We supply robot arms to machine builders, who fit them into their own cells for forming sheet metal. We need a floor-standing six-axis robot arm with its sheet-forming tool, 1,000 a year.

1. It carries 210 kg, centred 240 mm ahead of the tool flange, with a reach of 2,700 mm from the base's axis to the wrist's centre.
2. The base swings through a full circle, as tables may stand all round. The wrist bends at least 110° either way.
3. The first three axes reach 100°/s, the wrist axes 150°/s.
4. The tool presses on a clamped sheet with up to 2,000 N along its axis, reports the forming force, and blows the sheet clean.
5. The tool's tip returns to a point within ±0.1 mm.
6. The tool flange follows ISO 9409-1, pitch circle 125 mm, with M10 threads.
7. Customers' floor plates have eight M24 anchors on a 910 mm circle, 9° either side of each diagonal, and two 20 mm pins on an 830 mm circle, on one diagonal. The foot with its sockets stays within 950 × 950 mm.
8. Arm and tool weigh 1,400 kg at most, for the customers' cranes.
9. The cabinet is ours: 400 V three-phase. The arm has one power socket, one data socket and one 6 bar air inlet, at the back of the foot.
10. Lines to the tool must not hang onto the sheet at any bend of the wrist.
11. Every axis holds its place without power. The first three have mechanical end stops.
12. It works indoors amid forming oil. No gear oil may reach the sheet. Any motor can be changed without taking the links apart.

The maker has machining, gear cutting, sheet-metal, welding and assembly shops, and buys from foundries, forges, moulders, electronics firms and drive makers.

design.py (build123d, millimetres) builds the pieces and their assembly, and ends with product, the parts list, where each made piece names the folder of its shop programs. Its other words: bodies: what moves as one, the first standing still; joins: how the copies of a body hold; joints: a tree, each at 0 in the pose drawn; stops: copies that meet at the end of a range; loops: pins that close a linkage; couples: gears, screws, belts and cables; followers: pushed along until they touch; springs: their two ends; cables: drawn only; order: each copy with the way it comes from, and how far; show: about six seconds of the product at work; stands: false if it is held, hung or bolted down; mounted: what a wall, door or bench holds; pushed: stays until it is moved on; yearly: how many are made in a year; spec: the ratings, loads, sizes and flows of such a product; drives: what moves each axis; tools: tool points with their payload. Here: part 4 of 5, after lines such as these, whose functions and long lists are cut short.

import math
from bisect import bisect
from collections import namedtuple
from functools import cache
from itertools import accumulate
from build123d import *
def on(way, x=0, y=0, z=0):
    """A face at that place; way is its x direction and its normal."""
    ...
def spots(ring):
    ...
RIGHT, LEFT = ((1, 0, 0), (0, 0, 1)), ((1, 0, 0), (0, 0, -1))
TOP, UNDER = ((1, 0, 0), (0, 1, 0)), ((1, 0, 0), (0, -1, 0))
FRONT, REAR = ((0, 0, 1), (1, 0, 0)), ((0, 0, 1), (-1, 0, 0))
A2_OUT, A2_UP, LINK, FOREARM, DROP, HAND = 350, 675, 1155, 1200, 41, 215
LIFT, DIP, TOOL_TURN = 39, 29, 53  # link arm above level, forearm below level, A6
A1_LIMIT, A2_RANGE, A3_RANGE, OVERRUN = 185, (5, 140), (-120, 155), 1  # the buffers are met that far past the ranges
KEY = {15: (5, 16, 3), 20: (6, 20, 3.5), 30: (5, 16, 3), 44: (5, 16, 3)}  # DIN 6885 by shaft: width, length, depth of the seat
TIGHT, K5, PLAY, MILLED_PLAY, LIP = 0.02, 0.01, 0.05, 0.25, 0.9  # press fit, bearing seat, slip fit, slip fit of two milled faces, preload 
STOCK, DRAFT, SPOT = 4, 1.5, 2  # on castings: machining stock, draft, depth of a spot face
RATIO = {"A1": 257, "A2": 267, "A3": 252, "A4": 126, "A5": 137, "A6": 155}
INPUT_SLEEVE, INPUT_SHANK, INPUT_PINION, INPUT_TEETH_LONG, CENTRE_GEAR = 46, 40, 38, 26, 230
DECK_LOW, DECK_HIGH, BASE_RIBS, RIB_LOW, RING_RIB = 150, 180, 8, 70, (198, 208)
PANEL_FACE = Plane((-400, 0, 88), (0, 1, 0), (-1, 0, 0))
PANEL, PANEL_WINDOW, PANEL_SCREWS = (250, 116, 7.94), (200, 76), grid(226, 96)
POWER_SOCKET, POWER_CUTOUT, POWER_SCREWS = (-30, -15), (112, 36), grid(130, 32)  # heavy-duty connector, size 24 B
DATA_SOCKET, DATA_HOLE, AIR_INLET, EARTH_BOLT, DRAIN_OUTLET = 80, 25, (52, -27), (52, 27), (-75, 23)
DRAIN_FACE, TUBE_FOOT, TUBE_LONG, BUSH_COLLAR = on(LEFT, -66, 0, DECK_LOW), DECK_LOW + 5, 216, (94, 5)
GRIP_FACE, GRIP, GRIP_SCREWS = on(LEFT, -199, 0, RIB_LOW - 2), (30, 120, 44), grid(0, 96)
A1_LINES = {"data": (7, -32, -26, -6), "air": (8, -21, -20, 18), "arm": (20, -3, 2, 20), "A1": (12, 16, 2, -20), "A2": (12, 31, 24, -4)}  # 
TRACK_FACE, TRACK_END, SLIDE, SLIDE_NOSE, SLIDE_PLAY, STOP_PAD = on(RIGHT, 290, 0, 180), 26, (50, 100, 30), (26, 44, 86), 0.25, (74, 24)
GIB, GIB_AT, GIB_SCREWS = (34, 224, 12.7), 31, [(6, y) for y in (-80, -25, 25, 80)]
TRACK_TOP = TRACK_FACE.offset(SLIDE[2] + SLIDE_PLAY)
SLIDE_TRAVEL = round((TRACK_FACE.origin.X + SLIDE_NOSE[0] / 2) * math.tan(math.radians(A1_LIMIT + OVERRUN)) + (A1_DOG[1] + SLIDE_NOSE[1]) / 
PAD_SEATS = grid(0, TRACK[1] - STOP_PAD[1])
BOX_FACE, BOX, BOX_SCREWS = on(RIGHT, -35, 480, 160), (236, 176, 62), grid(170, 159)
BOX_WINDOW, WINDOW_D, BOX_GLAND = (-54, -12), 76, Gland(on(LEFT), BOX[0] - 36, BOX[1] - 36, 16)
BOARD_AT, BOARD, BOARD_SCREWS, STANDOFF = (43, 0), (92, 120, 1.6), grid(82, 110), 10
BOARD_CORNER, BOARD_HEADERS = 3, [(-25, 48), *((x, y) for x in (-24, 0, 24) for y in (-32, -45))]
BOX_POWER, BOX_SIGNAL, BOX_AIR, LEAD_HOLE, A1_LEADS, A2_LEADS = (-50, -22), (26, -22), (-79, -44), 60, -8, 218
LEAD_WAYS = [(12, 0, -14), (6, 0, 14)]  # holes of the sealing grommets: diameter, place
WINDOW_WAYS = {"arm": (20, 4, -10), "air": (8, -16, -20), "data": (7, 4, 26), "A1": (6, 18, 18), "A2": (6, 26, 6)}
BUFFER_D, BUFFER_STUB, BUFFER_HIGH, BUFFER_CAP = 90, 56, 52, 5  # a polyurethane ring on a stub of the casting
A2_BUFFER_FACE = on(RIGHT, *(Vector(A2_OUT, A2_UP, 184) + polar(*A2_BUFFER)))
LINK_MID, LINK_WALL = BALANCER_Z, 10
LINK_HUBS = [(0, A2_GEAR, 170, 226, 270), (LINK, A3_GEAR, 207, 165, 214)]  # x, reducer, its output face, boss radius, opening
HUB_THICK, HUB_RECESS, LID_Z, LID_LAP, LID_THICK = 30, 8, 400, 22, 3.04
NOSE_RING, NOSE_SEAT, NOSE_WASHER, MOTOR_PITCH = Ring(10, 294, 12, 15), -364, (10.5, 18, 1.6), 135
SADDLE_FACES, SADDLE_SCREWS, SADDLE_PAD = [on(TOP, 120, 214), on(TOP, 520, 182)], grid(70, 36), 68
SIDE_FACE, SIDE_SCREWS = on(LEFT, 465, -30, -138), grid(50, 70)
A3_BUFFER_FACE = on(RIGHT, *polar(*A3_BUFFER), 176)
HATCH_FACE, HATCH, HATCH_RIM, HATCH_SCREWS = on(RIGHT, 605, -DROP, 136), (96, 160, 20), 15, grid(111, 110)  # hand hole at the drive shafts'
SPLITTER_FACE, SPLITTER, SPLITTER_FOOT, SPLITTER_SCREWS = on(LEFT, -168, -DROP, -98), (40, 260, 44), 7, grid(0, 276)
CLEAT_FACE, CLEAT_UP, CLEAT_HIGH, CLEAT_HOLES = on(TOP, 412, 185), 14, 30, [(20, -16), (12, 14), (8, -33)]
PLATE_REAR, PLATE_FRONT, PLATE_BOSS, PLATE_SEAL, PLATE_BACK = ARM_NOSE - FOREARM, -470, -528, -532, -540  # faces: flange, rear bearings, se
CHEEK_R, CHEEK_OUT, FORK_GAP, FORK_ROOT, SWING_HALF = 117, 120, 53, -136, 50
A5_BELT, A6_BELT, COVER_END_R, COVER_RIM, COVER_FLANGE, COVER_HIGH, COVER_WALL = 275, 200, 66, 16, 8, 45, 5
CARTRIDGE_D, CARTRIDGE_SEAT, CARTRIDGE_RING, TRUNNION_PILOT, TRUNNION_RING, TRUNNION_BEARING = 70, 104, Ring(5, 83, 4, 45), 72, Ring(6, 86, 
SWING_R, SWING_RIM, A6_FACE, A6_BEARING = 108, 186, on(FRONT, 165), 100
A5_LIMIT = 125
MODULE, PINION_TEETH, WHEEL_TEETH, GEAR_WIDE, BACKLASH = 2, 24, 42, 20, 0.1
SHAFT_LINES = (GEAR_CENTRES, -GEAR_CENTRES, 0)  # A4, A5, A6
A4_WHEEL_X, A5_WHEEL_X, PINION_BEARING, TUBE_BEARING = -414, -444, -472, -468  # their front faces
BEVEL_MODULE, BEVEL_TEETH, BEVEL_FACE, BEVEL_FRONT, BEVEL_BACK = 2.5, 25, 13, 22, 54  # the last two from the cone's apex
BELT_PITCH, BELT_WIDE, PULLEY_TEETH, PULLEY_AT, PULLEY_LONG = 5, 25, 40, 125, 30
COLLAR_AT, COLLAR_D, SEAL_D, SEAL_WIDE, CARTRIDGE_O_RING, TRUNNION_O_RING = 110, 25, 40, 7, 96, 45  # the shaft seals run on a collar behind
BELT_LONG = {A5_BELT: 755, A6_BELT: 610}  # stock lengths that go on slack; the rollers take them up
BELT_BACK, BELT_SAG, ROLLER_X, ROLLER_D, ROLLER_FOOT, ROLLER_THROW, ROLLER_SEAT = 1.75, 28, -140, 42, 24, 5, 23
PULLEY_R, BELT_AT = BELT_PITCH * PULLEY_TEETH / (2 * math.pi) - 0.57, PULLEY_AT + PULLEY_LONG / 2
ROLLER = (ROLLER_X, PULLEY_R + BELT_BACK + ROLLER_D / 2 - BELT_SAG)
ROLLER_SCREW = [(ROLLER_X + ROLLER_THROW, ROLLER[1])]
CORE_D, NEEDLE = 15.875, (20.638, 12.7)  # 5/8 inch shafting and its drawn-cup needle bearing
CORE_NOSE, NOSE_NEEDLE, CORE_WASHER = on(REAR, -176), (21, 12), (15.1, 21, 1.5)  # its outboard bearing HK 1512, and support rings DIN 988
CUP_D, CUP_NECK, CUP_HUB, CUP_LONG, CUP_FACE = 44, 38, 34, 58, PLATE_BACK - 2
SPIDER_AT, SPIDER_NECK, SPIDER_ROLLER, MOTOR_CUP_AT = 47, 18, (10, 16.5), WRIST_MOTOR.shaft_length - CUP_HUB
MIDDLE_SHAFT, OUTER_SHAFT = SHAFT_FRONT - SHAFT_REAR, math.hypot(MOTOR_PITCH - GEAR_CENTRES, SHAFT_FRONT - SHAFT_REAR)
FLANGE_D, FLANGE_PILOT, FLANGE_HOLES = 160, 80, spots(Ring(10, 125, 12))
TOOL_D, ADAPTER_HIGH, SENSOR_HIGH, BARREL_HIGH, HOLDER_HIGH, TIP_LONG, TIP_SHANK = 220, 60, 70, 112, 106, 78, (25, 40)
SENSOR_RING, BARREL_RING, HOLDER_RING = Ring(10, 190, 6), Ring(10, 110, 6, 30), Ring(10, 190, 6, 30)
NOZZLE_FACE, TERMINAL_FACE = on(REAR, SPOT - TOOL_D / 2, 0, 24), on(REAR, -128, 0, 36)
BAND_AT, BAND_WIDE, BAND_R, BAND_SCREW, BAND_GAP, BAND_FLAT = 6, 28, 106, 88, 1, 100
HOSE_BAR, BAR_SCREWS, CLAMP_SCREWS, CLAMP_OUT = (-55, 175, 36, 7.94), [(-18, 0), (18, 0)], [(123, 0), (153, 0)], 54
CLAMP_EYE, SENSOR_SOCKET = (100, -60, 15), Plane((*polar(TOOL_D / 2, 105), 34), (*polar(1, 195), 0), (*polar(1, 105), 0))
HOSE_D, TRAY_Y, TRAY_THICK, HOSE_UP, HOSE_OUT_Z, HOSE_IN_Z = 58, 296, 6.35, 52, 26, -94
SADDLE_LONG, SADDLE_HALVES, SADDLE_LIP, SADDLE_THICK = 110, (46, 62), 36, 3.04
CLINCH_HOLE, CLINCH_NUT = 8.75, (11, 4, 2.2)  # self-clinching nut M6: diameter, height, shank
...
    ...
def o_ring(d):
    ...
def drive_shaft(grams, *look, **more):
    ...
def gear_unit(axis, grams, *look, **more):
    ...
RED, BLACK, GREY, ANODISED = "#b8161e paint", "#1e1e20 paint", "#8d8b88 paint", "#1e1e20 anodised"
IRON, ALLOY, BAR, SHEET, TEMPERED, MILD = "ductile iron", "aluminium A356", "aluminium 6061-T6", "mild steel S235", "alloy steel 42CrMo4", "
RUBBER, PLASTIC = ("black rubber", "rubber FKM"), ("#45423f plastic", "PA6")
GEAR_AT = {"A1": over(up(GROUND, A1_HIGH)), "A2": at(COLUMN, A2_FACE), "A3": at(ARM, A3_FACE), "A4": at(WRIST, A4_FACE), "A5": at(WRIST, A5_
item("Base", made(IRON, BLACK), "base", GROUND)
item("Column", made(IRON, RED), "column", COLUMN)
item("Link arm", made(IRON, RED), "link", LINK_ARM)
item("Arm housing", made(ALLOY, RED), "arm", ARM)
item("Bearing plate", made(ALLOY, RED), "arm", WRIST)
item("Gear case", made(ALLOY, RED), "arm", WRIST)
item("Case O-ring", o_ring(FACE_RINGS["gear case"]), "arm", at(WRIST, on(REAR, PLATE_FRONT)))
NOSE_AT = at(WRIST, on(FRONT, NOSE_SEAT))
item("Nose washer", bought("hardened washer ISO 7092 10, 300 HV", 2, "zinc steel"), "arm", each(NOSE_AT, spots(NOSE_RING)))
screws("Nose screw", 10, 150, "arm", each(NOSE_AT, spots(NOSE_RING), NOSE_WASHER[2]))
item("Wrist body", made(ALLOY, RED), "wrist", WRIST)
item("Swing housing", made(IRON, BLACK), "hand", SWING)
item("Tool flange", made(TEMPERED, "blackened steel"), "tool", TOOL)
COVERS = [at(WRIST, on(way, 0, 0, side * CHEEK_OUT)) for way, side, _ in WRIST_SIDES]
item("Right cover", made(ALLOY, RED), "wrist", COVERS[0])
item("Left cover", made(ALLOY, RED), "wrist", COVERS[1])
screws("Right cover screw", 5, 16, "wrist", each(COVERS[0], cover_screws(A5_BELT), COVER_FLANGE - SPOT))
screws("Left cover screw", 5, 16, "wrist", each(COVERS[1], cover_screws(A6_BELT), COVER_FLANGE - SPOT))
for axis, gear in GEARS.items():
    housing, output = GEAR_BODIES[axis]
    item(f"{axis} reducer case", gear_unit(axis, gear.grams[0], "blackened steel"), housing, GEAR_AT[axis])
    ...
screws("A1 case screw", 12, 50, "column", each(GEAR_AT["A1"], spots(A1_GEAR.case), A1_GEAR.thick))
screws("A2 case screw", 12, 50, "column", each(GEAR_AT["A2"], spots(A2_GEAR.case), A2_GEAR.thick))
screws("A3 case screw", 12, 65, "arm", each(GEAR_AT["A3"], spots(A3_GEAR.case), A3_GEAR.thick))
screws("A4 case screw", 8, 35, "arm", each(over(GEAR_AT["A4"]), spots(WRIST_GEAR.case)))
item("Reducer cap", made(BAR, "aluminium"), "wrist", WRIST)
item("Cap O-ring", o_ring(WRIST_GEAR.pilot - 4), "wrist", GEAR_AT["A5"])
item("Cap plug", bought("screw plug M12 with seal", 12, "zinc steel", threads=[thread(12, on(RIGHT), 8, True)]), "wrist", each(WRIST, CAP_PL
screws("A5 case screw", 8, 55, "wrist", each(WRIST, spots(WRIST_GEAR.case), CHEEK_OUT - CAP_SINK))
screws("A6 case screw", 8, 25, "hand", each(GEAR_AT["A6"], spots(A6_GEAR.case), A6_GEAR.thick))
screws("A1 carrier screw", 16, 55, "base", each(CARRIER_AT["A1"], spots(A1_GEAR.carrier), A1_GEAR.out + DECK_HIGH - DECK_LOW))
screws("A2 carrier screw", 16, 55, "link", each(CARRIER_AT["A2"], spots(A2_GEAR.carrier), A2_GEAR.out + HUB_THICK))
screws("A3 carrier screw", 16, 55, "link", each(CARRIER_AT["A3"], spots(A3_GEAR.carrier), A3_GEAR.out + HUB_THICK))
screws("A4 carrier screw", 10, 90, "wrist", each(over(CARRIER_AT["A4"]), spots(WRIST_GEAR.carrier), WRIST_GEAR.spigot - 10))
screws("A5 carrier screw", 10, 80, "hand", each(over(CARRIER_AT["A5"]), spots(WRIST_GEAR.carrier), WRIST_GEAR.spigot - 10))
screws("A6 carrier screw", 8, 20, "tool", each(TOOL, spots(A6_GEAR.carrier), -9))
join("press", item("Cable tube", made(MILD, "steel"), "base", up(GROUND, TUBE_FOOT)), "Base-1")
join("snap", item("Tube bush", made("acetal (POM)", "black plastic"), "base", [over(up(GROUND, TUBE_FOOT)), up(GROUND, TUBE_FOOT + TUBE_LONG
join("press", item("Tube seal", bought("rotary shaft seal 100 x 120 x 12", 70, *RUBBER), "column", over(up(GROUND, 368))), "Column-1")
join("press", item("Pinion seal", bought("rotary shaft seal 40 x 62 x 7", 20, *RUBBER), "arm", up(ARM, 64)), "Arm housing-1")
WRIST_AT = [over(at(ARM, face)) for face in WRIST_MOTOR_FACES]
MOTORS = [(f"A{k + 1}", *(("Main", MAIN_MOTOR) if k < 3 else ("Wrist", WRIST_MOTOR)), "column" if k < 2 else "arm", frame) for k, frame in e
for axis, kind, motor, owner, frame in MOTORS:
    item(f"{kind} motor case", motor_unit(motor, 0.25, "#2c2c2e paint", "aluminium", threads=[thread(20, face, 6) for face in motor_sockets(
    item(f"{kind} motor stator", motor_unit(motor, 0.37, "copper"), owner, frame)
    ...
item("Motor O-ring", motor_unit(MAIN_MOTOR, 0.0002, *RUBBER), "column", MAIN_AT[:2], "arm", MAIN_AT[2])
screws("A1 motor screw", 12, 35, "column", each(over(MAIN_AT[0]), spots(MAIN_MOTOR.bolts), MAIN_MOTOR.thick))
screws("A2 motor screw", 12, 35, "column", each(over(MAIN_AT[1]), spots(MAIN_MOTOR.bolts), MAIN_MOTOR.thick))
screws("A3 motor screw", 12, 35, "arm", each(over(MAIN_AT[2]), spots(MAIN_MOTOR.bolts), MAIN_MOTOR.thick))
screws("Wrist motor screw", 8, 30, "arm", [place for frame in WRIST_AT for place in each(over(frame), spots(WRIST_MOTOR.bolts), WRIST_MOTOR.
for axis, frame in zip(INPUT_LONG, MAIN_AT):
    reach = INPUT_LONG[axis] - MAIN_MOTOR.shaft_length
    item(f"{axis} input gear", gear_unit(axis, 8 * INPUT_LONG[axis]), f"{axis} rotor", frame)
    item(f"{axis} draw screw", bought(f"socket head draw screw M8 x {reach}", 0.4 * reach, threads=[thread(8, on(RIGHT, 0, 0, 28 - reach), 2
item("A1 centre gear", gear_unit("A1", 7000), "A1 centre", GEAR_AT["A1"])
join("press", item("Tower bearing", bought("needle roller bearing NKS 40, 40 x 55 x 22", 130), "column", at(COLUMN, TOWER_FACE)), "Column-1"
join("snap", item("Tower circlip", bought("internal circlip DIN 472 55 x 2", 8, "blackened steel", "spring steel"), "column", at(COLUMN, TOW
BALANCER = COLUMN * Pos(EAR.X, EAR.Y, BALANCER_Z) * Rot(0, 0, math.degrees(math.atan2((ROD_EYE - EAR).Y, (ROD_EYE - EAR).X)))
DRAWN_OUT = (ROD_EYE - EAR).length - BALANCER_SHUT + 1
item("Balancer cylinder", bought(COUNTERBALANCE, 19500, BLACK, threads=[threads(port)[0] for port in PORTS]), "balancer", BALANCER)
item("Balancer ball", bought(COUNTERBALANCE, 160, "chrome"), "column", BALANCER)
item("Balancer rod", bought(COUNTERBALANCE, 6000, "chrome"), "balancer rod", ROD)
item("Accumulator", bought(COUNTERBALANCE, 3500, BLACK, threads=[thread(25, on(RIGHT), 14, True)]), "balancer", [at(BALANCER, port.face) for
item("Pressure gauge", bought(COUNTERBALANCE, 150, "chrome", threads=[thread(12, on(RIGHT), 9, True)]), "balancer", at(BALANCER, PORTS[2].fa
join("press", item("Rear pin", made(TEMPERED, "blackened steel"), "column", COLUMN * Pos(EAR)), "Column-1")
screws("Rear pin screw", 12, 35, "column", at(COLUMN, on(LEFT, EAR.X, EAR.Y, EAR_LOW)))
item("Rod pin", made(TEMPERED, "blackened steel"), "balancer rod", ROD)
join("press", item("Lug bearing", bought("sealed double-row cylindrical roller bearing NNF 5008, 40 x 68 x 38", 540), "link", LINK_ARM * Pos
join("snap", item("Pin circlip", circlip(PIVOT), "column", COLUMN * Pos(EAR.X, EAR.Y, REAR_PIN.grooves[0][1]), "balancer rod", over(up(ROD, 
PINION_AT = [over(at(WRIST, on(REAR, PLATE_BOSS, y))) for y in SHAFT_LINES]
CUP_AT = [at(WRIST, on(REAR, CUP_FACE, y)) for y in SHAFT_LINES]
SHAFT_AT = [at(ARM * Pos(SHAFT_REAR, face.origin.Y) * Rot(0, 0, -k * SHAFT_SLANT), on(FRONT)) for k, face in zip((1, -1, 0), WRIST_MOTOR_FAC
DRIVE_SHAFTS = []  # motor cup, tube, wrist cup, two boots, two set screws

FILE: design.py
for axis, motor_at, shaft_at, cup_at in zip(("A4", "A5", "A6"), WRIST_AT, SHAFT_AT, CUP_AT):
    tube, span, front, stub = ("Middle tube", MIDDLE_SHAFT, "Core cup", 15) if axis == "A6" else ("Outer tube", OUTER_SHAFT, "Wrist cup", 20)
    cups, grubs = [], []
    for name, bore, owner, frame in (("Motor cup", 20, f"{axis} rotor", up(motor_at, MOTOR_CUP_AT)), (front, stub, f"{axis} pinion", cup_at)):
        length = 8 if bore == 20 else 10
        cups += item(name, drive_shaft(370, threads=threads(cup_screw(bore))), owner, frame)
        grubs += item(f"{name} screw", {"bought": f"ISO4026 M6x{length}"}, owner, at(frame, key_face(bore, CUP_KEY).offset(KEY[bore][0] + length)))
    middle = item(tube, drive_shaft(950 if axis == "A6" else 1450), f"{axis} shaft", shaft_at)
    boots = item("Joint boot", drive_shaft(7, "black rubber", "rubber"), f"{axis} shaft", [shaft_at, over(up(shaft_at, span))])
    DRIVE_SHAFTS.append([cups[0], *middle, cups[1], *boots, *grubs])
HATCH_AT = at(ARM, HATCH_FACE)
item("Hatch lid", made(SHEET, RED), "arm", HATCH_AT)
screws("Hatch screw", 6, 12, "arm", each(HATCH_AT, HATCH_SCREWS, LID_THICK))

# Spur stages and the two shafts through A4
QUILL_AT, CORE_AT = at(WRIST, on(REAR, -A5_BELT)), at(WRIST, on(REAR, -A6_BELT))
A4_WHEEL_AT = at(WRIST, on(REAR, A4_WHEEL_X))
INPUT_SHAFTS = [*item("A4 pinion", made(TEMPERED, "steel"), "A4 pinion", PINION_AT[0]), *item("A5 pinion", made(TEMPERED, "steel"), "A5 pinion", PINION_AT[1]),
                *item("Core shaft", made("hardened shaft steel", "steel"), "A6 pinion", CORE_AT)]
item("A4 wheel", made(TEMPERED, "steel"), "A4 input", A4_WHEEL_AT)
item("A4 input gear", gear_unit("A4", 450), "A4 input", GEAR_AT["A4"])
item("A5 wheel", made(TEMPERED, "steel"), "A5 quill", up(QUILL_AT, QUILL_WHEEL))
item("Quill", made(TEMPERED, "steel"), "A5 quill", QUILL_AT)
item("Quill spacer", made(MILD, "steel"), "A5 quill", up(QUILL_AT, BEVEL_BACK))
for k, (frame, shaft) in enumerate(zip(PINION_AT, INPUT_SHAFTS[:2])):
    owner, places = f"A{k + 4} pinion", [frame, up(frame, PINION_BEARING - PLATE_BOSS - 12)]
    item("Pinion spacer", made(MILD, "steel", folder="shaft_spacer"), owner, up(frame, 12))
    join("press", item("Pinion bearing inner", bearing("6004", 0), owner, places), shaft)
    join("press", item("Pinion bearing outer", bearing("6004", 0), "arm", places), "Bearing plate-1")
    join("snap", item("Pinion circlip", circlip(20), owner, over(frame)), shaft)
join("press", item("Core bearing inner", bearing("6302", 25), "A6 pinion", PINION_AT[2]), "Core shaft-1")
join("press", item("Core bearing outer", bearing("6302", 57), "arm", PINION_AT[2]), "Bearing plate-1")
for name, shaft, frame in zip(("Input seal", "Input seal", "Core seal"), (20, 20, 15), PINION_AT):
    join("press", item(name, shaft_seal(shaft), "arm", up(frame, PLATE_SEAL - PLATE_BOSS - SEAL_WIDE)), "Bearing plate-1")
join("press", item("Quill bearing inner", bearing("6806", 9), "A5 quill", [up(QUILL_AT, z) for z in (QUILL_BEARING, QUILL_REAR)]), "Quill-1")
join("press", item("Quill bearing outer", bearing("6806", 17), "wrist", up(QUILL_AT, QUILL_BEARING)), "A4 reducer carrier-1")
item("Quill bearing outer", bearing("6806", 17), "arm", up(QUILL_AT, QUILL_REAR))  # floats in the bearing plate
join("press", item("Nose bearing", bought("drawn-cup needle bearing HK 1512, 15 x 21 x 12", 11), "wrist", over(at(WRIST, CORE_NOSE))), "Wrist body-1")
join("press", item("Needle bearing", bought("drawn-cup needle bearing SCE108, 5/8 x 13/16 x 1/2 inch", 10), "A5 quill", [up(QUILL_AT, z) for z in (BEVEL_END, QUILL_END - NEEDLE[1])]), "Quill-1")

# Bevel and belt stages
CROSS_AT = {"A5 cross": at(WRIST, on(RIGHT, -A5_BELT)), "A6 cross": at(WRIST, on(LEFT, -A6_BELT)) * Rot(0, 0, 180), "A6 pivot": at(SWING, on(LEFT))}
A6_BEVEL_AT = at(SWING, on(FRONT))
HOLDERS = [*item("Cartridge", made(MILD, "steel"), "wrist", [CROSS_AT["A5 cross"], CROSS_AT["A6 cross"]]), *item("Trunnion", made(MILD, "steel"), "hand", CROSS_AT["A6 pivot"])]
screws("Cartridge screw", 5, 16, "wrist", [place for name in ("A5 cross", "A6 cross") for place in each(CROSS_AT[name], spots(CARTRIDGE_RING), COLLAR_AT + 1)])
screws("Trunnion screw", 6, 50, "hand", each(CROSS_AT["A6 pivot"], spots(TRUNNION_RING), TRUNNION_BEARING + 20))
for (shaft, frame), owner, holder in zip(CROSS_AT.items(), ("wrist", "wrist", "hand"), HOLDERS):
    spindle = item("Bevel shaft", made(TEMPERED, "steel"), shaft, frame)
    join("press", item("Cross bearing inner", bearing("6004", 0), shaft, [up(frame, z) for z in SHAFT_BEARINGS]), *spindle)
    join("press", item("Cross bearing outer", bearing("6004", 0), owner, [up(frame, z) for z in SHAFT_BEARINGS]), holder)
    item("Shaft spacer", made(MILD, "steel"), shaft, up(frame, BEVEL_BACK + 12))
    join("press", item("Cross seal", shaft_seal(COLLAR_D), owner, over(up(frame, SEAL_AT + SEAL_WIDE))), holder)
join("press", item("Cross seal", shaft_seal(COLLAR_D), "wrist", over(up(WRIST, CAP_TOP))), "Reducer cap-1")
item("Cartridge O-ring", o_ring(CARTRIDGE_D - 4), "wrist", [CROSS_AT["A5 cross"], CROSS_AT["A6 cross"]])
item("Trunnion O-ring", o_ring(TRUNNION_PILOT - 4), "hand", CROSS_AT["A6 pivot"])
BORE_RING = bought("internal circlip DIN 472 42 x 1.75", 6, "blackened steel", "spring steel")
for frame, owner, holder in zip(CROSS_AT.values(), ("wrist", "wrist", "hand"), HOLDERS):
    join("snap", item("Bore circlip", BORE_RING, owner, over(up(frame, BEVEL_BACK))), holder)
join("snap", item("Bore circlip", BORE_RING, "arm", [at(WRIST, on(FRONT, x, y)) for x, y in zip(PLATE_CLIPS, SHAFT_LINES)]), "Bearing plate-1")
SPIRAL = "spiral retaining ring without lugs, for the groove of DIN "
join("snap", item("Carrier ring", bought(SPIRAL + "472 42", 5, "blackened steel", "spring steel"), "wrist", over(up(QUILL_AT, QUILL_BEARING))), "A4 reducer carrier-1")
item("A5 input gear", gear_unit("A5", 750), "A5 input", GEAR_AT["A5"])
item("A6 input gear", gear_unit("A6", 640), "A6 input", GEAR_AT["A6"])
join("press", item("Neck bearing inner", bearing("6005", 0), "A6 input", up(A6_BEVEL_AT, A6_BEARING)), "A6 input gear-1")
join("press", item("Neck bearing outer", bearing("6005", 0), "hand", up(A6_BEVEL_AT, A6_BEARING)), "Swing housing-1")
join("press", item("Trunnion bearing inner", bearing("6820", 110), "hand", up(CROSS_AT["A6 pivot"], TRUNNION_BEARING)), "Trunnion-1")
item("Trunnion bearing outer", bearing("6820", 200), "wrist", up(CROSS_AT["A6 pivot"], TRUNNION_BEARING))  # floats in the cheek's H7 bore; the A5 reducer's two main bearings, in the other cheek, locate the hand
MITRE = f"hardened and ground Zerol mitre bevel gear, module {BEVEL_MODULE}, {BEVEL_TEETH} teeth, bore "
SPINDLES = ["Bevel shaft-1", "Bevel shaft-2", "Bevel shaft-3"]
for (shaft, frame), host in zip({**CROSS_AT, "A6 input": A6_BEVEL_AT}.items(), [*SPINDLES, "A6 input gear-1"]):
    item("Bevel gear", bought(MITRE + "20", 260), shaft, frame)
    join("press", item("Bevel key", key(20), shaft, at(frame, key_face(20, BEVEL_KEY))), host)
    join("snap", item("Bevel circlip", circlip(20), shaft, over(up(frame, BEVEL_FRONT))), host)
for (shaft, frame), host in zip({**CROSS_AT, "A5 input": WRIST}.items(), [*SPINDLES, "A5 input gear-1"]):
    item("Pulley", bought(f"timing pulley HTD 5M, {PULLEY_TEETH} teeth, {BELT_WIDE} mm belt, bore 20, keyway", 220, "aluminium", "aluminium 6061"), shaft, up(frame, PULLEY_AT))
    join("press", item("Pulley key", key(20), shaft, at(frame, key_face(20, PULLEY_KEY))), host)
    join("snap", item("Pulley circlip", circlip(20), shaft, up(frame, PULLEY_AT + PULLEY_LONG)), host)
for name, cheek, (_, _, span) in zip(("A5 belt", "A6 belt"), COVERS, WRIST_SIDES):
    belt = f"timing belt round-tooth 5 mm, {BELT_WIDE} wide, endless, {BELT_LONG[span]} long"
    item(name, bought(belt, span / 4, "black rubber", "rubber", flexible=True), "wrist", up(cheek, BELT_AT - CHEEK_OUT))
    item("Tension roller", bought(f"eccentric tension roller, sealed, {ROLLER_D} across", 240), "wrist", cheek * Pos(*ROLLER))
    screws("Roller screw", 8, 35, "wrist", each(cheek, ROLLER_SCREW, ROLLER_SEAT))
item("Quill bevel", bought(MITRE + "30", 230), "A5 quill", QUILL_AT)
item("Core bevel", bought(MITRE + "15", 270), "A6 pinion", CORE_AT)
join("press", item("Cup key", key(20), *(word for k in range(2) for word in (f"A{k + 4} pinion", at(CUP_AT[k], key_face(20, CUP_KEY))))), *INPUT_SHAFTS)
join("press", item("Core key", key(15), "A6 pinion", [at(CORE_AT, key_face(15, z)) for z in (BEVEL_KEY, CORE_BEARING + STUB_KEY)]), "Core shaft-1")
join("press", item("Quill key", key(30), "A5 quill", [at(QUILL_AT, key_face(30, z)) for z in (BEVEL_KEY, QUILL_WHEEL + GEAR_WIDE / 2)]), "Quill-1")
join("press", item("A4 wheel key", key(44), "A4 input", at(A4_WHEEL_AT, key_face(44, GEAR_WIDE / 2))), "A4 input gear-1")
join("snap", item("Core circlip", circlip(15), "A6 pinion", [up(CORE_AT, z + PLAY) for _, z, _ in CORE_SHAFT.grooves]), "Core shaft-1")
item("Core washer", bought("hardened support ring DIN 988 15 x 21 x 1.5", 2), "A6 pinion", [up(CORE_AT, z) for z in CORE_WASHERS])  # the front one is picked to set the backlash
join("snap", item("Quill circlip", bought(SPIRAL + "471 30", 3.5, "blackened steel", "spring steel"), "A5 quill", [up(QUILL_AT, z + PLAY) for _, z, _ in QUILL.grooves]), "Quill-1")
join("snap", item("A4 wheel circlip", circlip(44), "A4 input", up(A4_WHEEL_AT, GEAR_WIDE)), "A4 input gear-1")

# Buffers, lids, oil plugs, zeroing cartridges
BUFFER = bought(f"stop buffer {BUFFER_D} x {BUFFER_STUB} x {BUFFER_HIGH}, polyurethane 92 Shore A bonded to a steel cap", 370, "black rubber", "rubber")
for owner, place in (("column", at(COLUMN, A2_BUFFER_FACE)), ("arm", at(ARM, A3_BUFFER_FACE))):
    item("Buffer", BUFFER, owner, place)
    screws("Buffer screw", 10, 20, owner, up(place, BUFFER_HIGH + BUFFER_CAP))
TRACK_AT, GIBS_AT = at(GROUND, TRACK_FACE), [at(GROUND, TRACK_TOP) * Rot(0, 0, turn) * Pos(GIB_AT, 0) for turn in (0, 180)]
item("Stop slide", made(TEMPERED, "blackened steel"), "stop slide", TRACK_AT)
join("press", item("Stop pad", bought("buffer block 75 x 30 x 24, polyurethane 92 Shore A", 60, "black rubber", "rubber"), "base", each(TRACK_AT, PAD_SEATS)), "Base-1")
item("Stop gib", made(SHEET, "blackened steel"), "base", GIBS_AT)
screws("Gib screw", 10, 30, "base", [place for frame in GIBS_AT for place in each(frame, GIB_SCREWS, GIB[2])])
LID_AT = [LINK_ARM * Pos(hub[0], 0, LID_Z) for hub in LINK_HUBS]
item("Shoulder lid", made(SHEET, RED), "link", LID_AT[0])
item("Elbow lid", made(SHEET, RED), "link", LID_AT[1])
screws("Lid screw", 6, 12, "link", [place for frame, hub in zip(LID_AT, LINK_HUBS) for place in each(frame, spots(lid_ring(hub[4])), LID_THICK)])
for name, owner, frame in zip(OIL, ("column", "arm", "arm", "wrist", "hand"), (COLUMN, ARM, WRIST, WRIST, SWING)):
    item("Oil plug", bought("magnetic screw plug DIN 908 M20 x 1.5 with seal", 40, "zinc steel", threads=[thread(20, on(RIGHT), 12, True)]), owner, [at(frame, face) for face, _, _ in OIL[name]])
for (axis, face), owner, frame in zip(GAUGE.items(), ("base", "column", "arm", "arm", "hand", "hand"), (GROUND, COLUMN, ARM, WRIST, SWING, SWING)):
    name, feeler = ("Short gauge cartridge", SHORT_FEELER) if axis == "A2" else ("Gauge cartridge", FEELER)
    item(name, bought(f"zeroing gauge cartridge M8 with cap, feeler {feeler} long", 25, "zinc steel", threads=[thread(8, on(RIGHT), 7, True)]), owner, at(frame, face))
    if axis not in ("A1", "A5"):
        item("Gauge holder", made(SHEET, "blackened steel"), owner, at(frame, face.offset(-BRIDGE[2])))
        screws("Gauge screw", 5, 16, owner, each(at(frame, face), BRIDGE_SCREWS))

# Connectors and the resolver box
PANEL_AT, BOX_AT, SPLITTER_AT = at(GROUND, PANEL_FACE), at(COLUMN, BOX_FACE), at(ARM, SPLITTER_FACE)
POWER_AT, DATA_AT, BOARD_FOOT = PANEL_AT * Pos(*POWER_SOCKET, PANEL[2]), PANEL_AT * Pos(DATA_SOCKET, 0, PANEL[2]), BOX_AT * Pos(*BOARD_AT)
BULKHEAD = [thread(COUPLING_HOLE, on(RIGHT), 16, True)]
item("Connector panel", made(SHEET, BLACK), "base", PANEL_AT)
screws("Panel screw", 6, 16, "base", each(PANEL_AT, PANEL_SCREWS, PANEL[2]))
item("Power socket", bought("heavy-duty connector size 24 B, 690 V, earthed frame with six motor modules of 3 x 40 A (120 A peak) and 4 x 10 A", 480, GREY, "aluminium"), "base", POWER_AT)
screws("Socket screw", 4, 12, "base", each(POWER_AT, POWER_SCREWS, 5))
item("Data socket", bought("circular bulkhead connector M25, 24 V and data", 90, "nickel", "zinc", threads=BULKHEAD), "base", DATA_AT)
DRAIN_AT = at(GROUND, DRAIN_FACE) * Rot(0, 0, 125)
item("Drain elbow", bought("swivel hose elbow M20 x 1.5", 110, "zinc steel", threads=[thread(20, on(RIGHT), 5, True)]), "base", DRAIN_AT)
item("Drain union", bought("bulkhead hose union M20 x 1.5 with magnetic screw cap", 90, "zinc steel", threads=[thread(20, on(RIGHT), 14, True)]), "base", PANEL_AT * Pos(*DRAIN_OUTLET, PANEL[2]))
item("Harness grip", bought("split cable clamp for five lines", 150, "black plastic", "PA6"), "base", at(GROUND, GRIP_FACE))
screws("Grip screw", 8, 60, "base", each(at(GROUND, GRIP_FACE), GRIP_SCREWS, GRIP[2]))
item("Resolver box", made(ALLOY, BLACK), "column", BOX_AT)
item("Box O-ring", o_ring(205), "column", BOX_AT)
screws("Box screw", 6, 16, "column", each(BOX_AT, BOX_SCREWS, COVER_FLANGE - SPOT))
item("Standoff", bought("hexagon standoff M3 x 10, male and female", 2, "brass", "brass", threads=[thread(3, on(RIGHT), 6, True), thread(3, on(RIGHT, 0, 0, STANDOFF), 7)]), "column", each(BOARD_FOOT, BOARD_SCREWS))
item("Resolver board", made("FR4", "green plastic"), "column", up(BOARD_FOOT, STANDOFF))
screws("Board screw", 3, 6, "column", each(BOARD_FOOT, BOARD_SCREWS, STANDOFF + BOARD[2]))
HARNESS_AT = [place * Rot(0, 0, -40) for place in each(BOX_AT, [BOX_POWER, BOX_SIGNAL], BOX[2] - SPOT)]
item("Harness gland", bought("angled cable gland M32 x 1.5, for a cable of 20", 200, "nickel", "brass", threads=[thread(32, on(RIGHT), 5, True)]), "column", HARNESS_AT[0])
item("Harness plug", bought("angled circular signal connector, shell 40, 37 poles, screened", 260, "nickel", "zinc", threads=[thread(25, on(RIGHT), 5, True)]), "column", HARNESS_AT[1])
ELBOW_THREAD = [thread(12, on(RIGHT), 5, True)]
AIR_AT = [PANEL_AT * Pos(*AIR_INLET, PANEL[2]) * Rot(0, 0, -90), BOX_AT * Pos(*BOX_AIR, BOX[2] - SPOT) * Rot(0, 0, -40)]
item("Air elbow", bought("swivel bulkhead elbow M12, push-in on both sides, for air hose 8", 35, "nickel", "brass", threads=ELBOW_THREAD), "base", AIR_AT[0], "column", AIR_AT[1])
item("Earth bolt", bought("earthing stud M8 with nuts and lugs", 30, "brass", "brass", threads=[thread(8, on(RIGHT), 20, True)]), "base", PANEL_AT * Pos(*EARTH_BOLT, PANEL[2]))
SEALED_WAYS = {"A1 lead grommet": (on(TOP, A1_LEADS, 584), LEAD_HOLE, 72, LEAD_WAYS), "A2 lead grommet": (on(LEFT, A2_LEADS, A2_UP, -56), LEAD_HOLE, 24, LEAD_WAYS),
               "Box grommet": (shifted(BOX_FACE, *BOX_WINDOW).offset(-22), WINDOW_D, 22, list(WINDOW_WAYS.values()))}  # face, hole, length, ways
for name, (face, hole, length, ways) in SEALED_WAYS.items():
    entry = bought(f"slit sealing grommet {hole} x {length}, for {len(ways)} lines", hole ** 2 * length / 1200, "black rubber", "rubber")
    join("press", item(name, entry, "column", at(COLUMN, face)), "Column-1")
item("Harness splitter", bought("potted harness junction block, 630 V 40 A, 120 A peak", 450, "black plastic", "PA6"), "arm", SPLITTER_AT)
screws("Splitter screw", 6, 16, "arm", each(SPLITTER_AT, SPLITTER_SCREWS, SPLITTER_FOOT))

# Forming tool
SENSOR_AT = up(TOOL, ADAPTER_HIGH)
BARREL_AT = up(SENSOR_AT, SENSOR_HIGH)
HOLDER_AT = up(BARREL_AT, BARREL_HIGH)
TIP_AT, BAND_FRAME = up(HOLDER_AT, HOLDER_HIGH), up(TOOL, BAND_AT + BAND_WIDE / 2)
BAR_AT = at(BAND_FRAME, on(TOP, 0, BAND_FLAT)) * Rot(0, 0, 180)
CLAMP_AT = BAR_AT * Pos((CLAMP_SCREWS[0][0] + CLAMP_SCREWS[1][0]) / 2, 0, HOSE_BAR[3])
item("Tool adapter", made(BAR, ANODISED), "tool", TOOL)
join("press", item("Flange dowel", {"bought": "ISO2338 10x20"}, "tool", TOOL * Pos(*FLANGE_HOLES[0], -10)), "Tool flange-1")
screws("Adapter screw", 10, 35, "tool", each(TOOL, ADAPTER_SCREWS, 22))
item("Force sensor", bought("six-axis force and torque sensor, 220 across, 7 kN, 24 V", 7000, BLACK, "aluminium", threads=threads(SENSOR_THREADS) + threads(SENSOR_PORT)), "tool", SENSOR_AT)
item("Sensor plug", bought("angled circular connector M12, 24 V 4 A", 30, "nickel", "zinc", threads=ELBOW_THREAD), "tool", at(SENSOR_AT, SENSOR_SOCKET))
screws("Sensor screw", 10, 40, "tool", each(SENSOR_AT, spots(SENSOR_RING), 20))
item("Tool barrel", made(BAR, ANODISED), "tool", BARREL_AT)
screws("Barrel screw", 10, 35, "tool", each(BARREL_AT, spots(BARREL_RING), 20))
NOZZLE_AT = at(BARREL_AT, NOZZLE_FACE)
item("Blow nozzle", bought("swivel blow nozzle M12 with push-in port for air hose 8", 35, BLACK, "brass", threads=ELBOW_THREAD), "tool", NOZZLE_AT)  # clears the sheet ahead of the tip
item("Tip holder", made(BAR, ANODISED), "tool", HOLDER_AT)
screws("Holder screw", 10, 60, "tool", each(HOLDER_AT, spots(HOLDER_RING), 40))
item("Forming tip", made(TEMPERED, "blackened steel"), "tool", TIP_AT)
screws("Tip screw", 12, 45, "tool", over(up(HOLDER_AT, 40)))
join("clamp", item("Hose band", made(BAR, ANODISED), "tool", BAND_FRAME), "Tool adapter-1")
screws("Band screw", 8, 55, "tool", at(BAND_FRAME, BAND_SEAT))
item("Hose bar", made(SHEET, "zinc steel"), "tool", BAR_AT)
screws("Bar screw", 8, 20, "tool", each(BAR_AT, BAR_SCREWS, HOSE_BAR[3]))
item("Hose clamp", bought("system clamp for corrugated hose NW 52", 380, "#b5b0a8 plastic", "PA6-GF30", threads=threads(CLAMP_THREADS)), "tool", CLAMP_AT)
screws("Clamp screw", 8, 20, "tool", each(over(BAR_AT), CLAMP_SCREWS))

# Hose retractor and coupling bracket
TRAY_AT, SIDE_AT = at(ARM, on(TOP, 0, TRAY_Y)), at(ARM, SIDE_FACE)
HOOD_FRAME, LEG_AT = TRAY_AT * Pos(HOOD_AT[0], -HOOD_AT[1], TRAY_THICK), at(SIDE_AT, LEG_FACE)
HOSE_Y = TRAY_Y + TRAY_THICK + HOSE_UP
POST_AT = [at(ARM, Plane((x, HOSE_Y, HOSE_OUT_Z), (0, 0, -way), (way, 0, 0))) for x, way in zip(SLEEVE_X, (1, -1))]
item("Rear saddle", made(SHEET, BLACK), "arm", at(ARM, SADDLE_FACES[0]) * Rot(0, 0, 90))
item("Front saddle", made(SHEET, BLACK), "arm", at(ARM, SADDLE_FACES[1]) * Rot(0, 0, 90))
screws("Saddle screw", 8, 16, "arm", [place for face in SADDLE_FACES for place in each(at(ARM, face), SADDLE_SCREWS, SADDLE_THICK)])
item("Tray", made(SHEET, BLACK), "arm", TRAY_AT)
join("press", item("Saddle nut", bought("self-clinching nut M6", 3, "zinc steel", threads=[thread(6, on(RIGHT, 0, 0, CLINCH_NUT[1]), sum(CLINCH_NUT[1:]))]), "arm",
                   [over(place) for place in each(TRAY_AT, TRAY_LIPS, -SADDLE_THICK)]), *["Rear saddle-1"] * 4, *["Front saddle-1"] * 4)
screws("Tray screw", 6, 16, "arm", each(TRAY_AT, TRAY_LIPS, TRAY_THICK))
item("Hood", made(ALLOY, GREY), "arm", HOOD_FRAME)
screws("Hood screw", 5, 12, "arm", each(HOOD_FRAME, HOOD_SCREWS, COVER_FLANGE - SPOT))
item("Sleeve post", made(BAR, ANODISED), "arm", POST_AT[1])
item("Middle post", made(BAR, ANODISED), "arm", up(POST_AT[0], MIDDLE_POST_X - SLEEVE_X[0]))
SLEEVE_STOP_AT = TRAY_AT * Pos(SLEEVE_X[0], -HOSE_OUT_Z, TRAY_THICK)
item("Sleeve stop", made(SHEET, BLACK), "arm", SLEEVE_STOP_AT)
screws("Sleeve stop screw", 5, 10, "arm", each(SLEEVE_STOP_AT, SLEEVE_STOP_SCREWS, SLEEVE_STOP[3]))
screws("Post screw", 6, 16, "arm", [over(place) for place in each(TRAY_AT, TRAY_POSTS + TRAY_INLET)])
item("Inlet clamp", bought("strain-relief clamp for a bundle of 40", 160, "#8d8b88 plastic", "PA6-GF30", threads=threads(INLET_THREADS)), "arm", TRAY_AT * Pos(INLET_X, -HOSE_IN_Z, TRAY_THICK))
item("Spring sleeve", made(BAR, "#8d8b88 anodised"), "arm", POST_AT[0])
item("Spring seat", made("acetal (POM)", "black plastic"), "hose slide", POST_AT[0])
item("Return spring", made("spring steel", "steel"), "arm", up(POST_AT[0], SPRING_SEAT))
join("press", item("Hose outlet", bought("ball-joint outlet with trumpet and three M5 inserts, for corrugated hose NW 52", 330, *PLASTIC, threads=threads(OUTLET_THREADS)), "arm",
                   over(up(POST_AT[1], POST_SOCKET - POST_THICK))), "Sleeve post-1")
screws("Outlet screw", OUTLET_RING.size, 25, "arm", each(POST_AT[1], spots(OUTLET_RING), -OUTLET_SINK))
HOSE_END = at(CLAMP_AT, on(TOP, 0, 0, CLAMP_OUT))
STAR_AT = [POST_AT[0], over(up(HOSE_END, 66))]
join("press", item("Cable star", bought("hose end piece with cable star, for corrugated hose NW 52", 55, "black rubber", "rubber"), "hose slide", STAR_AT[0], "tool", STAR_AT[1]), "Spring seat-1", "Hose clamp-1")
BREAKOUT_AT, CLEAT_AT = up(at(ARM, SADDLE_FACES[1]), SADDLE_THICK), at(ARM, CLEAT_FACE)
item("Line breakout", bought("potted breakout block for signal cores and air line", 180, "black plastic", "PA6"), "arm", BREAKOUT_AT)
screws("Breakout screw", 8, 60, "arm", up(BREAKOUT_AT, BREAKOUT[2]))
item("Harness cleat", bought("twin cable cleat", 60, "black plastic", "PA6"), "arm", CLEAT_AT)
screws("Cleat screw", 8, 40, "arm", up(CLEAT_AT, CLEAT_HIGH))
item("Coupling bracket", made(SHEET, BLACK), "arm", SIDE_AT)
screws("Bracket screw", 6, 12, "arm", each(SIDE_AT, SIDE_SCREWS, SIDE_THICK))
COUPLING_AT = each(LEG_AT, [(y, 0) for y in COUPLINGS])
item("Line coupling", bought("circular bulkhead coupling M25 with both plugs", 220, "chrome", "zinc", threads=BULKHEAD), "arm", COUPLING_AT)
item("Bulkhead nut", bought("ring nut M25 x 1.5", 25, "nickel", "brass", threads=[thread(COUPLING_HOLE, on(LEFT), 8)]), "base", over(up(DATA_AT, -PANEL[2])), "arm", [over(up(place, -SIDE_THICK)) for place in COUPLING_AT])
item("Valve block", bought("air valve block 24 V", 650, "aluminium", "aluminium", threads=threads(VALVE_THREADS)), "arm", LEG_AT * Pos(VALVE_AT, 0, -SIDE_THICK))
screws("Valve screw", 6, 12, "arm", each(LEG_AT * Pos(VALVE_AT, 0), VALVE_SCREWS))
join("snap", item("Grommet", bought("rubber grommet 44 x 50 x 3", 12, "black rubber", "rubber"), "link", LID_AT, "arm", LEG_AT * Pos(GUIDE_AT, 0, -SIDE_THICK)), "Shoulder lid-1", "Elbow lid-1", "Coupling bracket-1")


# ---------------------------------------------------------------- joints and gearing


def hinge(name, owner, moves, frame, *limits):
    return {"name": name, "type": "hinge", "on": owner, "moves": moves, "at": point(frame), "axis": normal(frame), **({"range": list(limits)} if limits else {})}


def spin(name, owner, frame):
    return hinge(name, owner, name, frame)


def couple(follows, drive, ratio, follower, driver, **more):
    return {"follows": follows, "drive": drive, "ratio": ratio, "between": [follower, driver], **more}


# A2, A3 and A5 count downward, as the controller does. The ranges are the bare robot's; with the hose on, the controller keeps A4 to A6 to what the hose allows.
# A1 ends on its trailing stop, A2 and A3 on buffers, and A5 on the wrist body.
JOINTS = [
    hinge("A1", "base", "column", GEAR_AT["A1"], -A1_LIMIT, A1_LIMIT),
    hinge("A2", "column", "link", over(GEAR_AT["A2"]), *(LIFT - end for end in A2_RANGE[::-1])),
    hinge("A3", "link", "arm", over(GEAR_AT["A3"]), *(end - LIFT - DIP for end in A3_RANGE)),
    hinge("A4", "arm", "wrist", GEAR_AT["A4"], -350, 350),
    hinge("A5", "wrist", "hand", GEAR_AT["A5"], DIP - 90 - A5_LIMIT, DIP - 90 + A5_LIMIT),
    hinge("A6", "hand", "tool", GEAR_AT["A6"], TOOL_TURN - 350, TOOL_TURN + 350),
    *(spin(f"{axis} rotor", owner, up(frame, -7)) for axis, _, _, owner, frame in MOTORS),
    spin("A1 centre", "column", GEAR_AT["A1"]),
    *(spin(f"A{k + 4} shaft", "arm", SHAFT_AT[k]) for k in range(3)),
    *(spin(f"A{k + 4} pinion", "arm", up(PINION_AT[k], 6)) for k in range(3)),
    spin("A4 input", "arm", GEAR_AT["A4"]),
    spin("A5 quill", "arm", over(up(QUILL_AT, QUILL_REAR + 4))),
    spin("A5 cross", "wrist", up(CROSS_AT["A5 cross"], 80)),
    spin("A5 input", "wrist", over(GEAR_AT["A5"])),
    spin("A6 cross", "wrist", up(CROSS_AT["A6 cross"], 80)),
    spin("A6 pivot", "hand", up(CROSS_AT["A6 pivot"], 80)),
    spin("A6 input", "hand", GEAR_AT["A6"]),
    hinge("balancer", "column", "balancer", BALANCER, -39, 2),
    {"name": "balancer rod", "type": "slide", "on": "balancer", "moves": "balancer rod", "at": point(BALANCER, GLAND + 8, 0), "axis": normal(at(BALANCER, on(FRONT))), "range": [-DRAWN_OUT, STROKE - DRAWN_OUT]},
    {"name": "A1 stop", "type": "slide", "on": "base", "moves": "stop slide", "at": point(TRACK_AT, 0, 0, SLIDE[2] / 2), "axis": way(TRACK_AT, 0, 1, 0), "range": [-SLIDE_TRAVEL, SLIDE_TRAVEL]},
    {"name": "hose", "type": "slide", "on": "arm", "moves": "hose slide", "at": point(POST_AT[0], 0, 0, 7), "axis": normal(POST_AT[0]), "range": [0, RETRACT]},
]
SPUR = -WHEEL_TEETH / PINION_TEETH

CENTRE_STAGE = CENTRE_GEAR / INPUT_PINION
COUPLES = [
    couple("A1 centre", "A1", RATIO["A1"] / CENTRE_STAGE, "A1 centre gear-1", "A1 reducer carrier-1", unit=True),
    couple("A1 rotor", "A1 centre", -CENTRE_STAGE, "A1 input gear-1", "A1 centre gear-1", unit=True),
    *(couple(f"{axis} {part}", axis, RATIO[axis], f"{axis} input gear-1", f"{axis} reducer carrier-1", unit=True) for axis, part in (("A2", "rotor"), ("A3", "rotor"), ("A4", "input"), ("A5", "input"), ("A6", "input"))),
    couple("A4 pinion", "A4 input", SPUR, "A4 pinion-1", "A4 wheel-1"),
    couple("A5 cross", "A5 input", 1, "Pulley-1", "Pulley-4", belt="A5 belt-1"),
    # The quill and the core shaft also turn with A4, and A6's belt with A5; each couple names its main driver only
    couple("A5 quill", "A5 cross", 1, "Quill bevel-1", "Bevel gear-1"),
    couple("A5 pinion", "A5 quill", SPUR, "A5 pinion-1", "A5 wheel-1"),
    couple("A6 pivot", "A6 input", -1, "Bevel gear-3", "Bevel gear-4"),
    couple("A6 cross", "A6 pivot", 1, "Pulley-2", "Pulley-3", belt="A6 belt-1"),
    couple("A6 pinion", "A6 cross", 1, "Core bevel-1", "Bevel gear-2"),
    *(couple(f"A{k + 4} shaft", f"A{k + 4} pinion", 1, *parts[1:3]) for k, parts in enumerate(DRIVE_SHAFTS)),
    *(couple(f"A{k + 4} rotor", f"A{k + 4} shaft", 1, *parts[:2]) for k, parts in enumerate(DRIVE_SHAFTS)),
]


# ---------------------------------------------------------------- order of assembly


def copies(*names):
    return [copy for name in names for copy in ([f"{name}-{k + 1}" for k in range(len(PLACES[name]))] if name in PLACES else [name])]


def put(travel, *names, along=None):
    """One step: the copies come in along the first one's own Z, or along that of another place; a negative travel comes from the other side."""
    names = copies(*names)
    piece, _, number = names[0].rpartition("-")
    frame = along or PLACES[piece][int(number) - 1]
    return {"put": names, "from": normal(frame if travel > 0 else over(frame)), "travel": abs(travel)}


def group(name, first, *more):
    return {"group": name, "steps": [{"put": copies(*first)}, *more]}


def reducer(axis, *inputs):
    return [f"{axis} {part}" for part in ("reducer case", "reducer carrier", "main bearing", "output seal", "O-ring", "face O-ring", *inputs) if f"{axis} {part}" in PLACES]


def rings(name, number):
    return f"{name} bearing inner-{number}", f"{name} bearing outer-{number}"


def motor_group(k, *drive):
    axis, kind, _, _, _ = MOTORS[k]
    n = k % 3 + 1
    unit = [f"{kind} motor {part}-{n}" for part in ("case", "stator", "brake", "resolver", "rotor")] + [f"{kind} motor bearing-{2 * n - i}" for i in (0, 1)] + [f"Motor O-ring-{n}"] * (k < 3)
    return group(f"{axis} motor", unit, put(20, f"Motor plug-{2 * k + 1}", f"Motor plug-{2 * k + 2}"), *drive)


def fit_motor(k):
    axis, _, _, _, frame = MOTORS[k]
    return [motor_group(k, put(60, f"{axis} input gear"), put(300, f"{axis} draw screw")), put(-320, f"@{axis} motor", along=frame)]


def fit_cross_shaft(n):
    """A cartridge is filled from its inner end, and goes into the wrist from outside. The trunnion first has A5's support bearing pressed on, standing on its flange."""
    name, frame = list(CROSS_AT.items())[n - 1]
    support = [put(-60, *rings("Trunnion", 1))] * (n == 3)
    return [group(name, [HOLDERS[n - 1]], *support, put(-80, *rings("Cross", 2 * n)), put(-80, f"Shaft spacer-{n}"), put(-40, *rings("Cross", 2 * n - 1)), put(30, f"Bore circlip-{n}"), put(150, f"Bevel shaft-{n}"),
                  {"put": [f"Bevel key-{n}"], "path": [list(Plane(frame).x_dir * 4), list(Plane(frame).z_dir * -50)]}, put(-50, f"Bevel gear-{n}"), put(20, f"Bevel circlip-{n}"),
                  put(-50, f"Cross seal-{n}"), put(-90, "Trunnion O-ring" if n == 3 else f"Cartridge O-ring-{n}")), put(140, f"@{name}", along=frame)]


def fit_drive_shaft(k):
    """The shaft is fixed to its motor on the bench and goes in with it; its front hub is led onto the wrist's shaft through the hand hole. A6's passes under A3's input gear."""
    *unit, rear_screw, front_screw = DRIVE_SHAFTS[k]
    path = [way(ARM, -CUP_HUB, 0, 0), *[way(ARM, 0, -10, 0)] * (k == 2), way(SHAFT_AT[k], 0, 0, -900)]
    return [motor_group(k + 3, put(50, *unit), put(20, rear_screw)), {"put": [f"@A{k + 4} motor"], "path": path},
            put(240, *(f"Wrist motor screw-{4 * k + n}" for n in (1, 2, 3, 4))), put(140, front_screw)]


def fit_belt(n, pulleys):
    """The belt is laid round its two pulleys and slides on with them; then the roller tightens it."""
    name = f"belt drive {n}"
    return [group(name, [f"Pulley-{k}" for k in pulleys], {"put": [f"A{n + 4} belt-1"], "in_place": "wound"}), put(60, f"@{name}", along=COVERS[n - 1]), put(40, f"Tension roller-{n}"), put(50, f"Roller screw-{n}")]


FORWARD = GEAR_AT["A4"]
ORDER = [
    group("base", ["Base"], put(60, "Cable tube"), put(40, "Tube bush-1"), put(40, "Tube bush-2"), put(110, "Stop pad"), put(110, "Stop slide"), put(80, "Stop gib"), put(90, "Gib screw")),
    # The column lies on its head while reducer and base are screwed on from above; then the whole is turned over.
    group("column", ["Column"], put(110, "Tube seal"), put(160, "Tower bearing"), put(140, "Tower circlip"), put(120, *reducer("A1", "centre gear")), put(140, "A1 case screw"),
          put(-260, "@base", along=GROUND), put(200, "A1 carrier screw"), put(160, "Drain elbow"), put(80, "Harness grip"), put(90, "Grip screw")),
    {"put": ["@column"]},
    put(90, "A1 lead grommet"), *fit_motor(0), put(260, "A1 motor screw"),
    put(200, *reducer("A2")), put(120, "A2 case screw"), put(100, "Rear pin"), put(50, "Rear pin screw"), put(200, "A2 lead grommet"), put(60, "Buffer-1"), put(40, "Buffer screw-1"),
    *(put(30, f"Oil plug-{n}") for n in (1, 2, 3)), put(30, "Box grommet"), put(20, "Standoff"), put(20, "Resolver board"), put(20, "Board screw"),
    group("box", ["Resolver box"], put(-10, "Box O-ring")), put(90, "@box", along=BOX_AT), put(90, "Box screw"), put(20, "Harness gland"), put(20, "Harness plug"), put(20, "Air elbow-2"),
    put(200, "Link arm"), put(260, "A2 carrier screw"), put(80, "Lug bearing"),
    *fit_motor(1), put(260, "A2 motor screw"),
    group("arm", ["Arm housing"], put(150, "Pinion seal"), put(140, *reducer("A3")), put(100, "A3 case screw"), put(60, "Buffer-2"), put(40, "Buffer screw-2")),
    put(-200, "@arm", along=ARM), put(240, "A3 carrier screw"),
    *fit_motor(2), put(260, "A3 motor screw"),
    group("hand", ["Swing housing"],
          {"put": ["Bevel gear-4"], "path": [list(Plane(SWING).x_dir * -38), list(Plane(SWING).z_dir * -110)]},
          group("A6 gear", reducer("A6", "input gear"), put(-110, *rings("Neck", 1)), put(20, "Bevel key-4")), put(200, "@A6 gear", along=GEAR_AT["A6"]), put(50, "A6 case screw"),
          {"put": ["Bevel circlip-4"], "path": [list(Plane(SWING).x_dir * -20), list(Plane(SWING).z_dir * -90)]},
          put(30, "Tool flange"), put(40, "A6 carrier screw"), put(30, "Oil plug-9")),
    group("quill", ["Quill"], put(-30, "Needle bearing-1"), put(30, "Needle bearing-2"), put(-70, "Quill circlip-2"), put(-70, *rings("Quill", 1)), put(70, "Carrier ring"), put(-60, "Quill spacer"),
          put(20, "Quill key-1"), put(-50, "Quill bevel"), put(-20, "Quill circlip-1")),
    group("core", ["Core shaft"], put(-110, "Core circlip-2"), put(-110, "Core washer-1"), put(20, "Core key-1"), put(-100, "Core bevel"), put(-70, "Core circlip-1")),
    group("plate", ["Bearing plate"], *(put(70, *rings("Pinion", n)) for n in (1, 3)), put(70, *rings("Core", 1)), put(60, "Pinion spacer"), *(put(40, *rings("Pinion", n)) for n in (2, 4)),
          put(60, "Bore circlip-4", "Bore circlip-5", "Bore circlip-6"), put(120, "A4 pinion", "A5 pinion"), put(50, "Pinion circlip")),
    group("fork", ["Wrist body"], put(-200, "Nose bearing")),
    group("wrist", ["Gear case"], put(-170, *reducer("A4", "input gear")), put(150, "A4 case screw"), put(220, "@quill", along=FORWARD), put(400, "@core", along=FORWARD),
          put(200, "@fork", along=FORWARD), put(250, "A4 carrier screw"),
          put(10, "A4 wheel key"), put(160, "A4 wheel"), put(140, "A4 wheel circlip"), put(140, "Quill circlip-3"), put(10, "Quill key-2"), put(140, "A5 wheel"), put(120, *rings("Quill", 2)),
          put(110, "Quill circlip-4"), put(70, "Core circlip-3"), put(70, "Core washer-2"), put(10, "Case O-ring"), put(-180, "@plate", along=FORWARD), put(50, "Core circlip-4"),
          put(-50, "Input seal", "Core seal"), put(20, "Cup key", "Core key-2"),
          *fit_cross_shaft(1), put(40, *(f"Cartridge screw-{n}" for n in range(1, 5))), *fit_cross_shaft(2), put(40, *(f"Cartridge screw-{n}" for n in range(5, 9))),
          put(280, "@hand", along=GEAR_AT["A6"]), put(-120, *reducer("A5", "input gear")), put(120, "A5 carrier screw"),
          put(-70, "Cap O-ring"), put(80, "Reducer cap"), put(80, "A5 case screw"), put(-50, "Cross seal-4"), put(20, "Cap plug"),
          *fit_cross_shaft(3), put(100, "Trunnion screw")),
    put(140, "@wrist", along=FORWARD),
    *({"put": [f"{name}-{k + 1}"], "path": [way(NOSE_AT, 0, 0, 166), way(NOSE_AT, *spot)]} for k, spot in enumerate(spots(NOSE_RING)) for name in ("Nose washer", "Nose screw")),
    *(put(15, f"Pulley key-{n}") for n in range(1, 5)), *fit_belt(1, (1, 4)), *fit_belt(2, (2, 3)), *(put(20, f"Pulley circlip-{n}") for n in range(1, 5)),
    put(60, "Right cover"), put(60, "Right cover screw"), put(60, "Left cover"), put(60, "Left cover screw"),
    *(step for k in (2, 0, 1) for step in fit_drive_shaft(k)), put(20, "Hatch lid"), put(20, "Hatch screw"),
    {"put": copies("Balancer cylinder", "Balancer ball", "Balancer rod", "Accumulator", "Pressure gauge"), "turn": {"at": point(BALANCER), "axis": normal(BALANCER), "angle": 14}, "from": normal(BALANCER), "travel": 200},
    put(130, "Rod pin"), put(20, "Pin circlip-1"), put(20, "Pin circlip-2"),
    put(20, "Shoulder lid", "Elbow lid"), put(20, "Lid screw"), put(20, "Grommet-1", "Grommet-2"),
    group("panel", ["Connector panel"], put(40, "Power socket"), put(40, "Socket screw"), put(40, "Data socket"), put(40, "Bulkhead nut-1"), put(40, "Air elbow-1"), put(40, "Earth bolt"), put(40, "Drain union")),
    put(50, "@panel", along=PANEL_AT), put(40, "Panel screw"),
    put(20, "Harness splitter"), put(70, "Splitter screw"),
    *(put(50, f"Oil plug-{n}") for n in range(4, 9)), *(put(20, copy) for copy in copies("Gauge holder", "Gauge screw")), *(put(30, copy) for copy in copies("Gauge cartridge", "Short gauge cartridge")),
    put(30, "Flange dowel"), group("adapter", ["Tool adapter"], put(-50, "Hose band"), put(70, "Band screw")), put(40, "@adapter", along=TOOL), put(90, "Adapter screw"),
    put(30, "Force sensor"), put(110, "Sensor screw"), put(10, "Sensor plug"), put(30, "Tool barrel"), put(150, "Barrel screw"), put(20, "Blow nozzle"),
    group("tip", ["Tip holder"], put(60, "Forming tip"), put(110, "Tip screw")), put(30, "@tip", along=TOOL), put(100, "Holder screw"),
    group("hose holder", ["Hose bar"], put(20, "Hose clamp"), put(30, "Clamp screw"), put(-30, "Cable star-2")), put(40, "@hose holder", along=BAR_AT), put(40, "Bar screw"),
    *(group(name, [name], put(10, *copies("Saddle nut")[k:k + 4])) for name, k in (("Rear saddle", 0), ("Front saddle", 4))), put(30, "@Rear saddle", along=TRAY_AT), put(30, "@Front saddle", along=TRAY_AT),
    put(150, "Saddle screw"), put(150, "Line breakout"), put(150, "Breakout screw"), put(20, "Harness cleat"), put(60, "Cleat screw"),
    group("outlet", ["Sleeve post"], put(30, "Hose outlet"), put(50, "Outlet screw")), group("hose end", ["Spring seat"], put(-50, "Cable star-1")),
    group("retractor", ["Tray"], put(30, "@outlet", along=TRAY_AT), put(30, "Middle post", along=TRAY_AT), put(30, "Inlet clamp"), put(30, "Post screw")), put(40, "@retractor", along=TRAY_AT), put(30, "Tray screw"),
    put(-300, "Spring sleeve"), put(-540, "Return spring"), put(-150, "@hose end", along=POST_AT[0]), put(-30, "Sleeve stop", along=POST_AT[0]), put(100, "Sleeve stop screw"),
    put(30, "Hood"), put(120, "Hood screw"),
    put(30, "Coupling bracket"), put(100, "Bracket screw"), put(130, "Line coupling"), put(130, "Bulkhead nut-2", "Bulkhead nut-3"), put(-20, "Valve block"), put(30, "Valve screw"), put(20, "Grommet-3"),
]


# ---------------------------------------------------------------- cables and hoses

X, Y, Z = Vector(1, 0, 0), Vector(0, 1, 0), Vector(0, 0, 1)
JACKET, PALE, BLUE, EARTH = "black rubber", "#b9b2a8 plastic", "#2f62ad plastic", "green plastic"
CABLES = []


def leg(owner, frame, *stations):
    """Points on one body: (x, y, z), or (x, y, z, direction) where the cable is guided."""
    return [[owner, point(frame, *station[:3]), way(frame, *station[3].normalized()) if station[3:] else None] for station in stations]


def lead(d, finish, *legs):
    """Lists a cable; at a free point it runs along the circle through its neighbours."""
    through = [list(station) for stations in legs for station in stations]
    for before, here, after in zip(through, through[1:], through[2:]):
        a, b = Vector(here[1]) - Vector(before[1]), Vector(after[1]) - Vector(here[1])
        here[2] = here[2] or list((a / a.length ** 2 + b / b.length ** 2).normalized())
    CABLES.append({"d": d, "finish": finish, "through": through})
    return through


def motor_plug(number, socket):
    _, _, motor, owner, frame = MOTORS[number - 1]
    return leg(owner, at(frame, motor_sockets(motor)[socket]), (PLUGS[20][2], 0, PLUGS[20][1], -X))


def up_the_tube(line, socket, low=POWER_SOCKET[1], deep=22):
    """Through the grip, round a slack loop under the deck and up the tube. From the grip to the column's grommets 1.1 m or more lie free, so A1 twists them 170 degrees a metre."""
    _, side, x, z = A1_LINES[line]
    floor, reach = GRIP_FACE.origin.Z - GRIP[2] / 2, 135 - side
    loop = [(u, floor + rise, v) for (u, v), rise in ((polar(reach, 240), 0), (polar(reach, 300), 0), (polar(reach, 0), 0), (polar(0.9 * reach, 55), 6))]
    return (leg("base", PANEL_AT, (socket, low, PANEL[2] - deep, -Z)) + leg("base", at(GROUND, GRIP_FACE), *((end * GRIP[0] / 2, side, GRIP[2] / 2, X) for end in (-1, 1)))
            + leg("base", COLUMN, *loop, (x, floor + 30, z + 60), (x, DECK_LOW, z, Y)) + leg("column", COLUMN, (x, TUBE_FOOT + TUBE_LONG + BUSH_COLLAR[1], z, Y)))


def through_grommet(name, hole, inward=False):
    face, _, length, _ = SEALED_WAYS[name]
    return leg("column", at(COLUMN, face), *((*hole[1:], z, -Z if inward else Z) for z in ((length, 0) if inward else (0, length))))


def header(number, direction):
    return leg("column", BOARD_FOOT, (*BOARD_HEADERS[number - 1], STANDOFF + BOARD[2], direction))


def harness_plug(number):
    _, axis, length = PLUGS[(32, 25)[number]]
    return leg("column", HARNESS_AT[number], (length, 0, axis, X))


def round_the_balancer(side):
    return leg("column", COLUMN, (56 + 4 * side, 354, 312 - side / 2), (90 + 2 * side, 385, 425), (175 + side, 490, 525), (285 + side, 615, 560), (A2_OUT + side, A2_UP, 470, -Z))

def along_the_link(side, hole):
    """In at the shoulder's axis, out at the elbow's, and through the cleat; it twists where it lies on an axis."""
    cleat = CLEAT_FACE.origin.X + CLEAT_HOLES[hole][1]
    return (round_the_balancer(side)
            + leg("link", LINK_ARM, (0.8 * side, -0.6 * side, LID_Z - 4, -Z), (105, -15 - side, 300), (LINK / 2, -45 - side, LINK_MID, X), (LINK - 105, -15 - side, 300), (LINK + 0.4 * side, -side, LID_Z - 4, Z))
            + leg("arm", ARM, (side, 0, 460, Z), (95 + side, 50 - side, 550), (cleat - 100, 150, 500), (cleat, 196, 330)) + leg("arm", CLEAT_AT, (CLEAT_HOLES[hole][1], -60, CLEAT_UP, Y), (CLEAT_HOLES[hole][1], 15, CLEAT_UP, Y)))
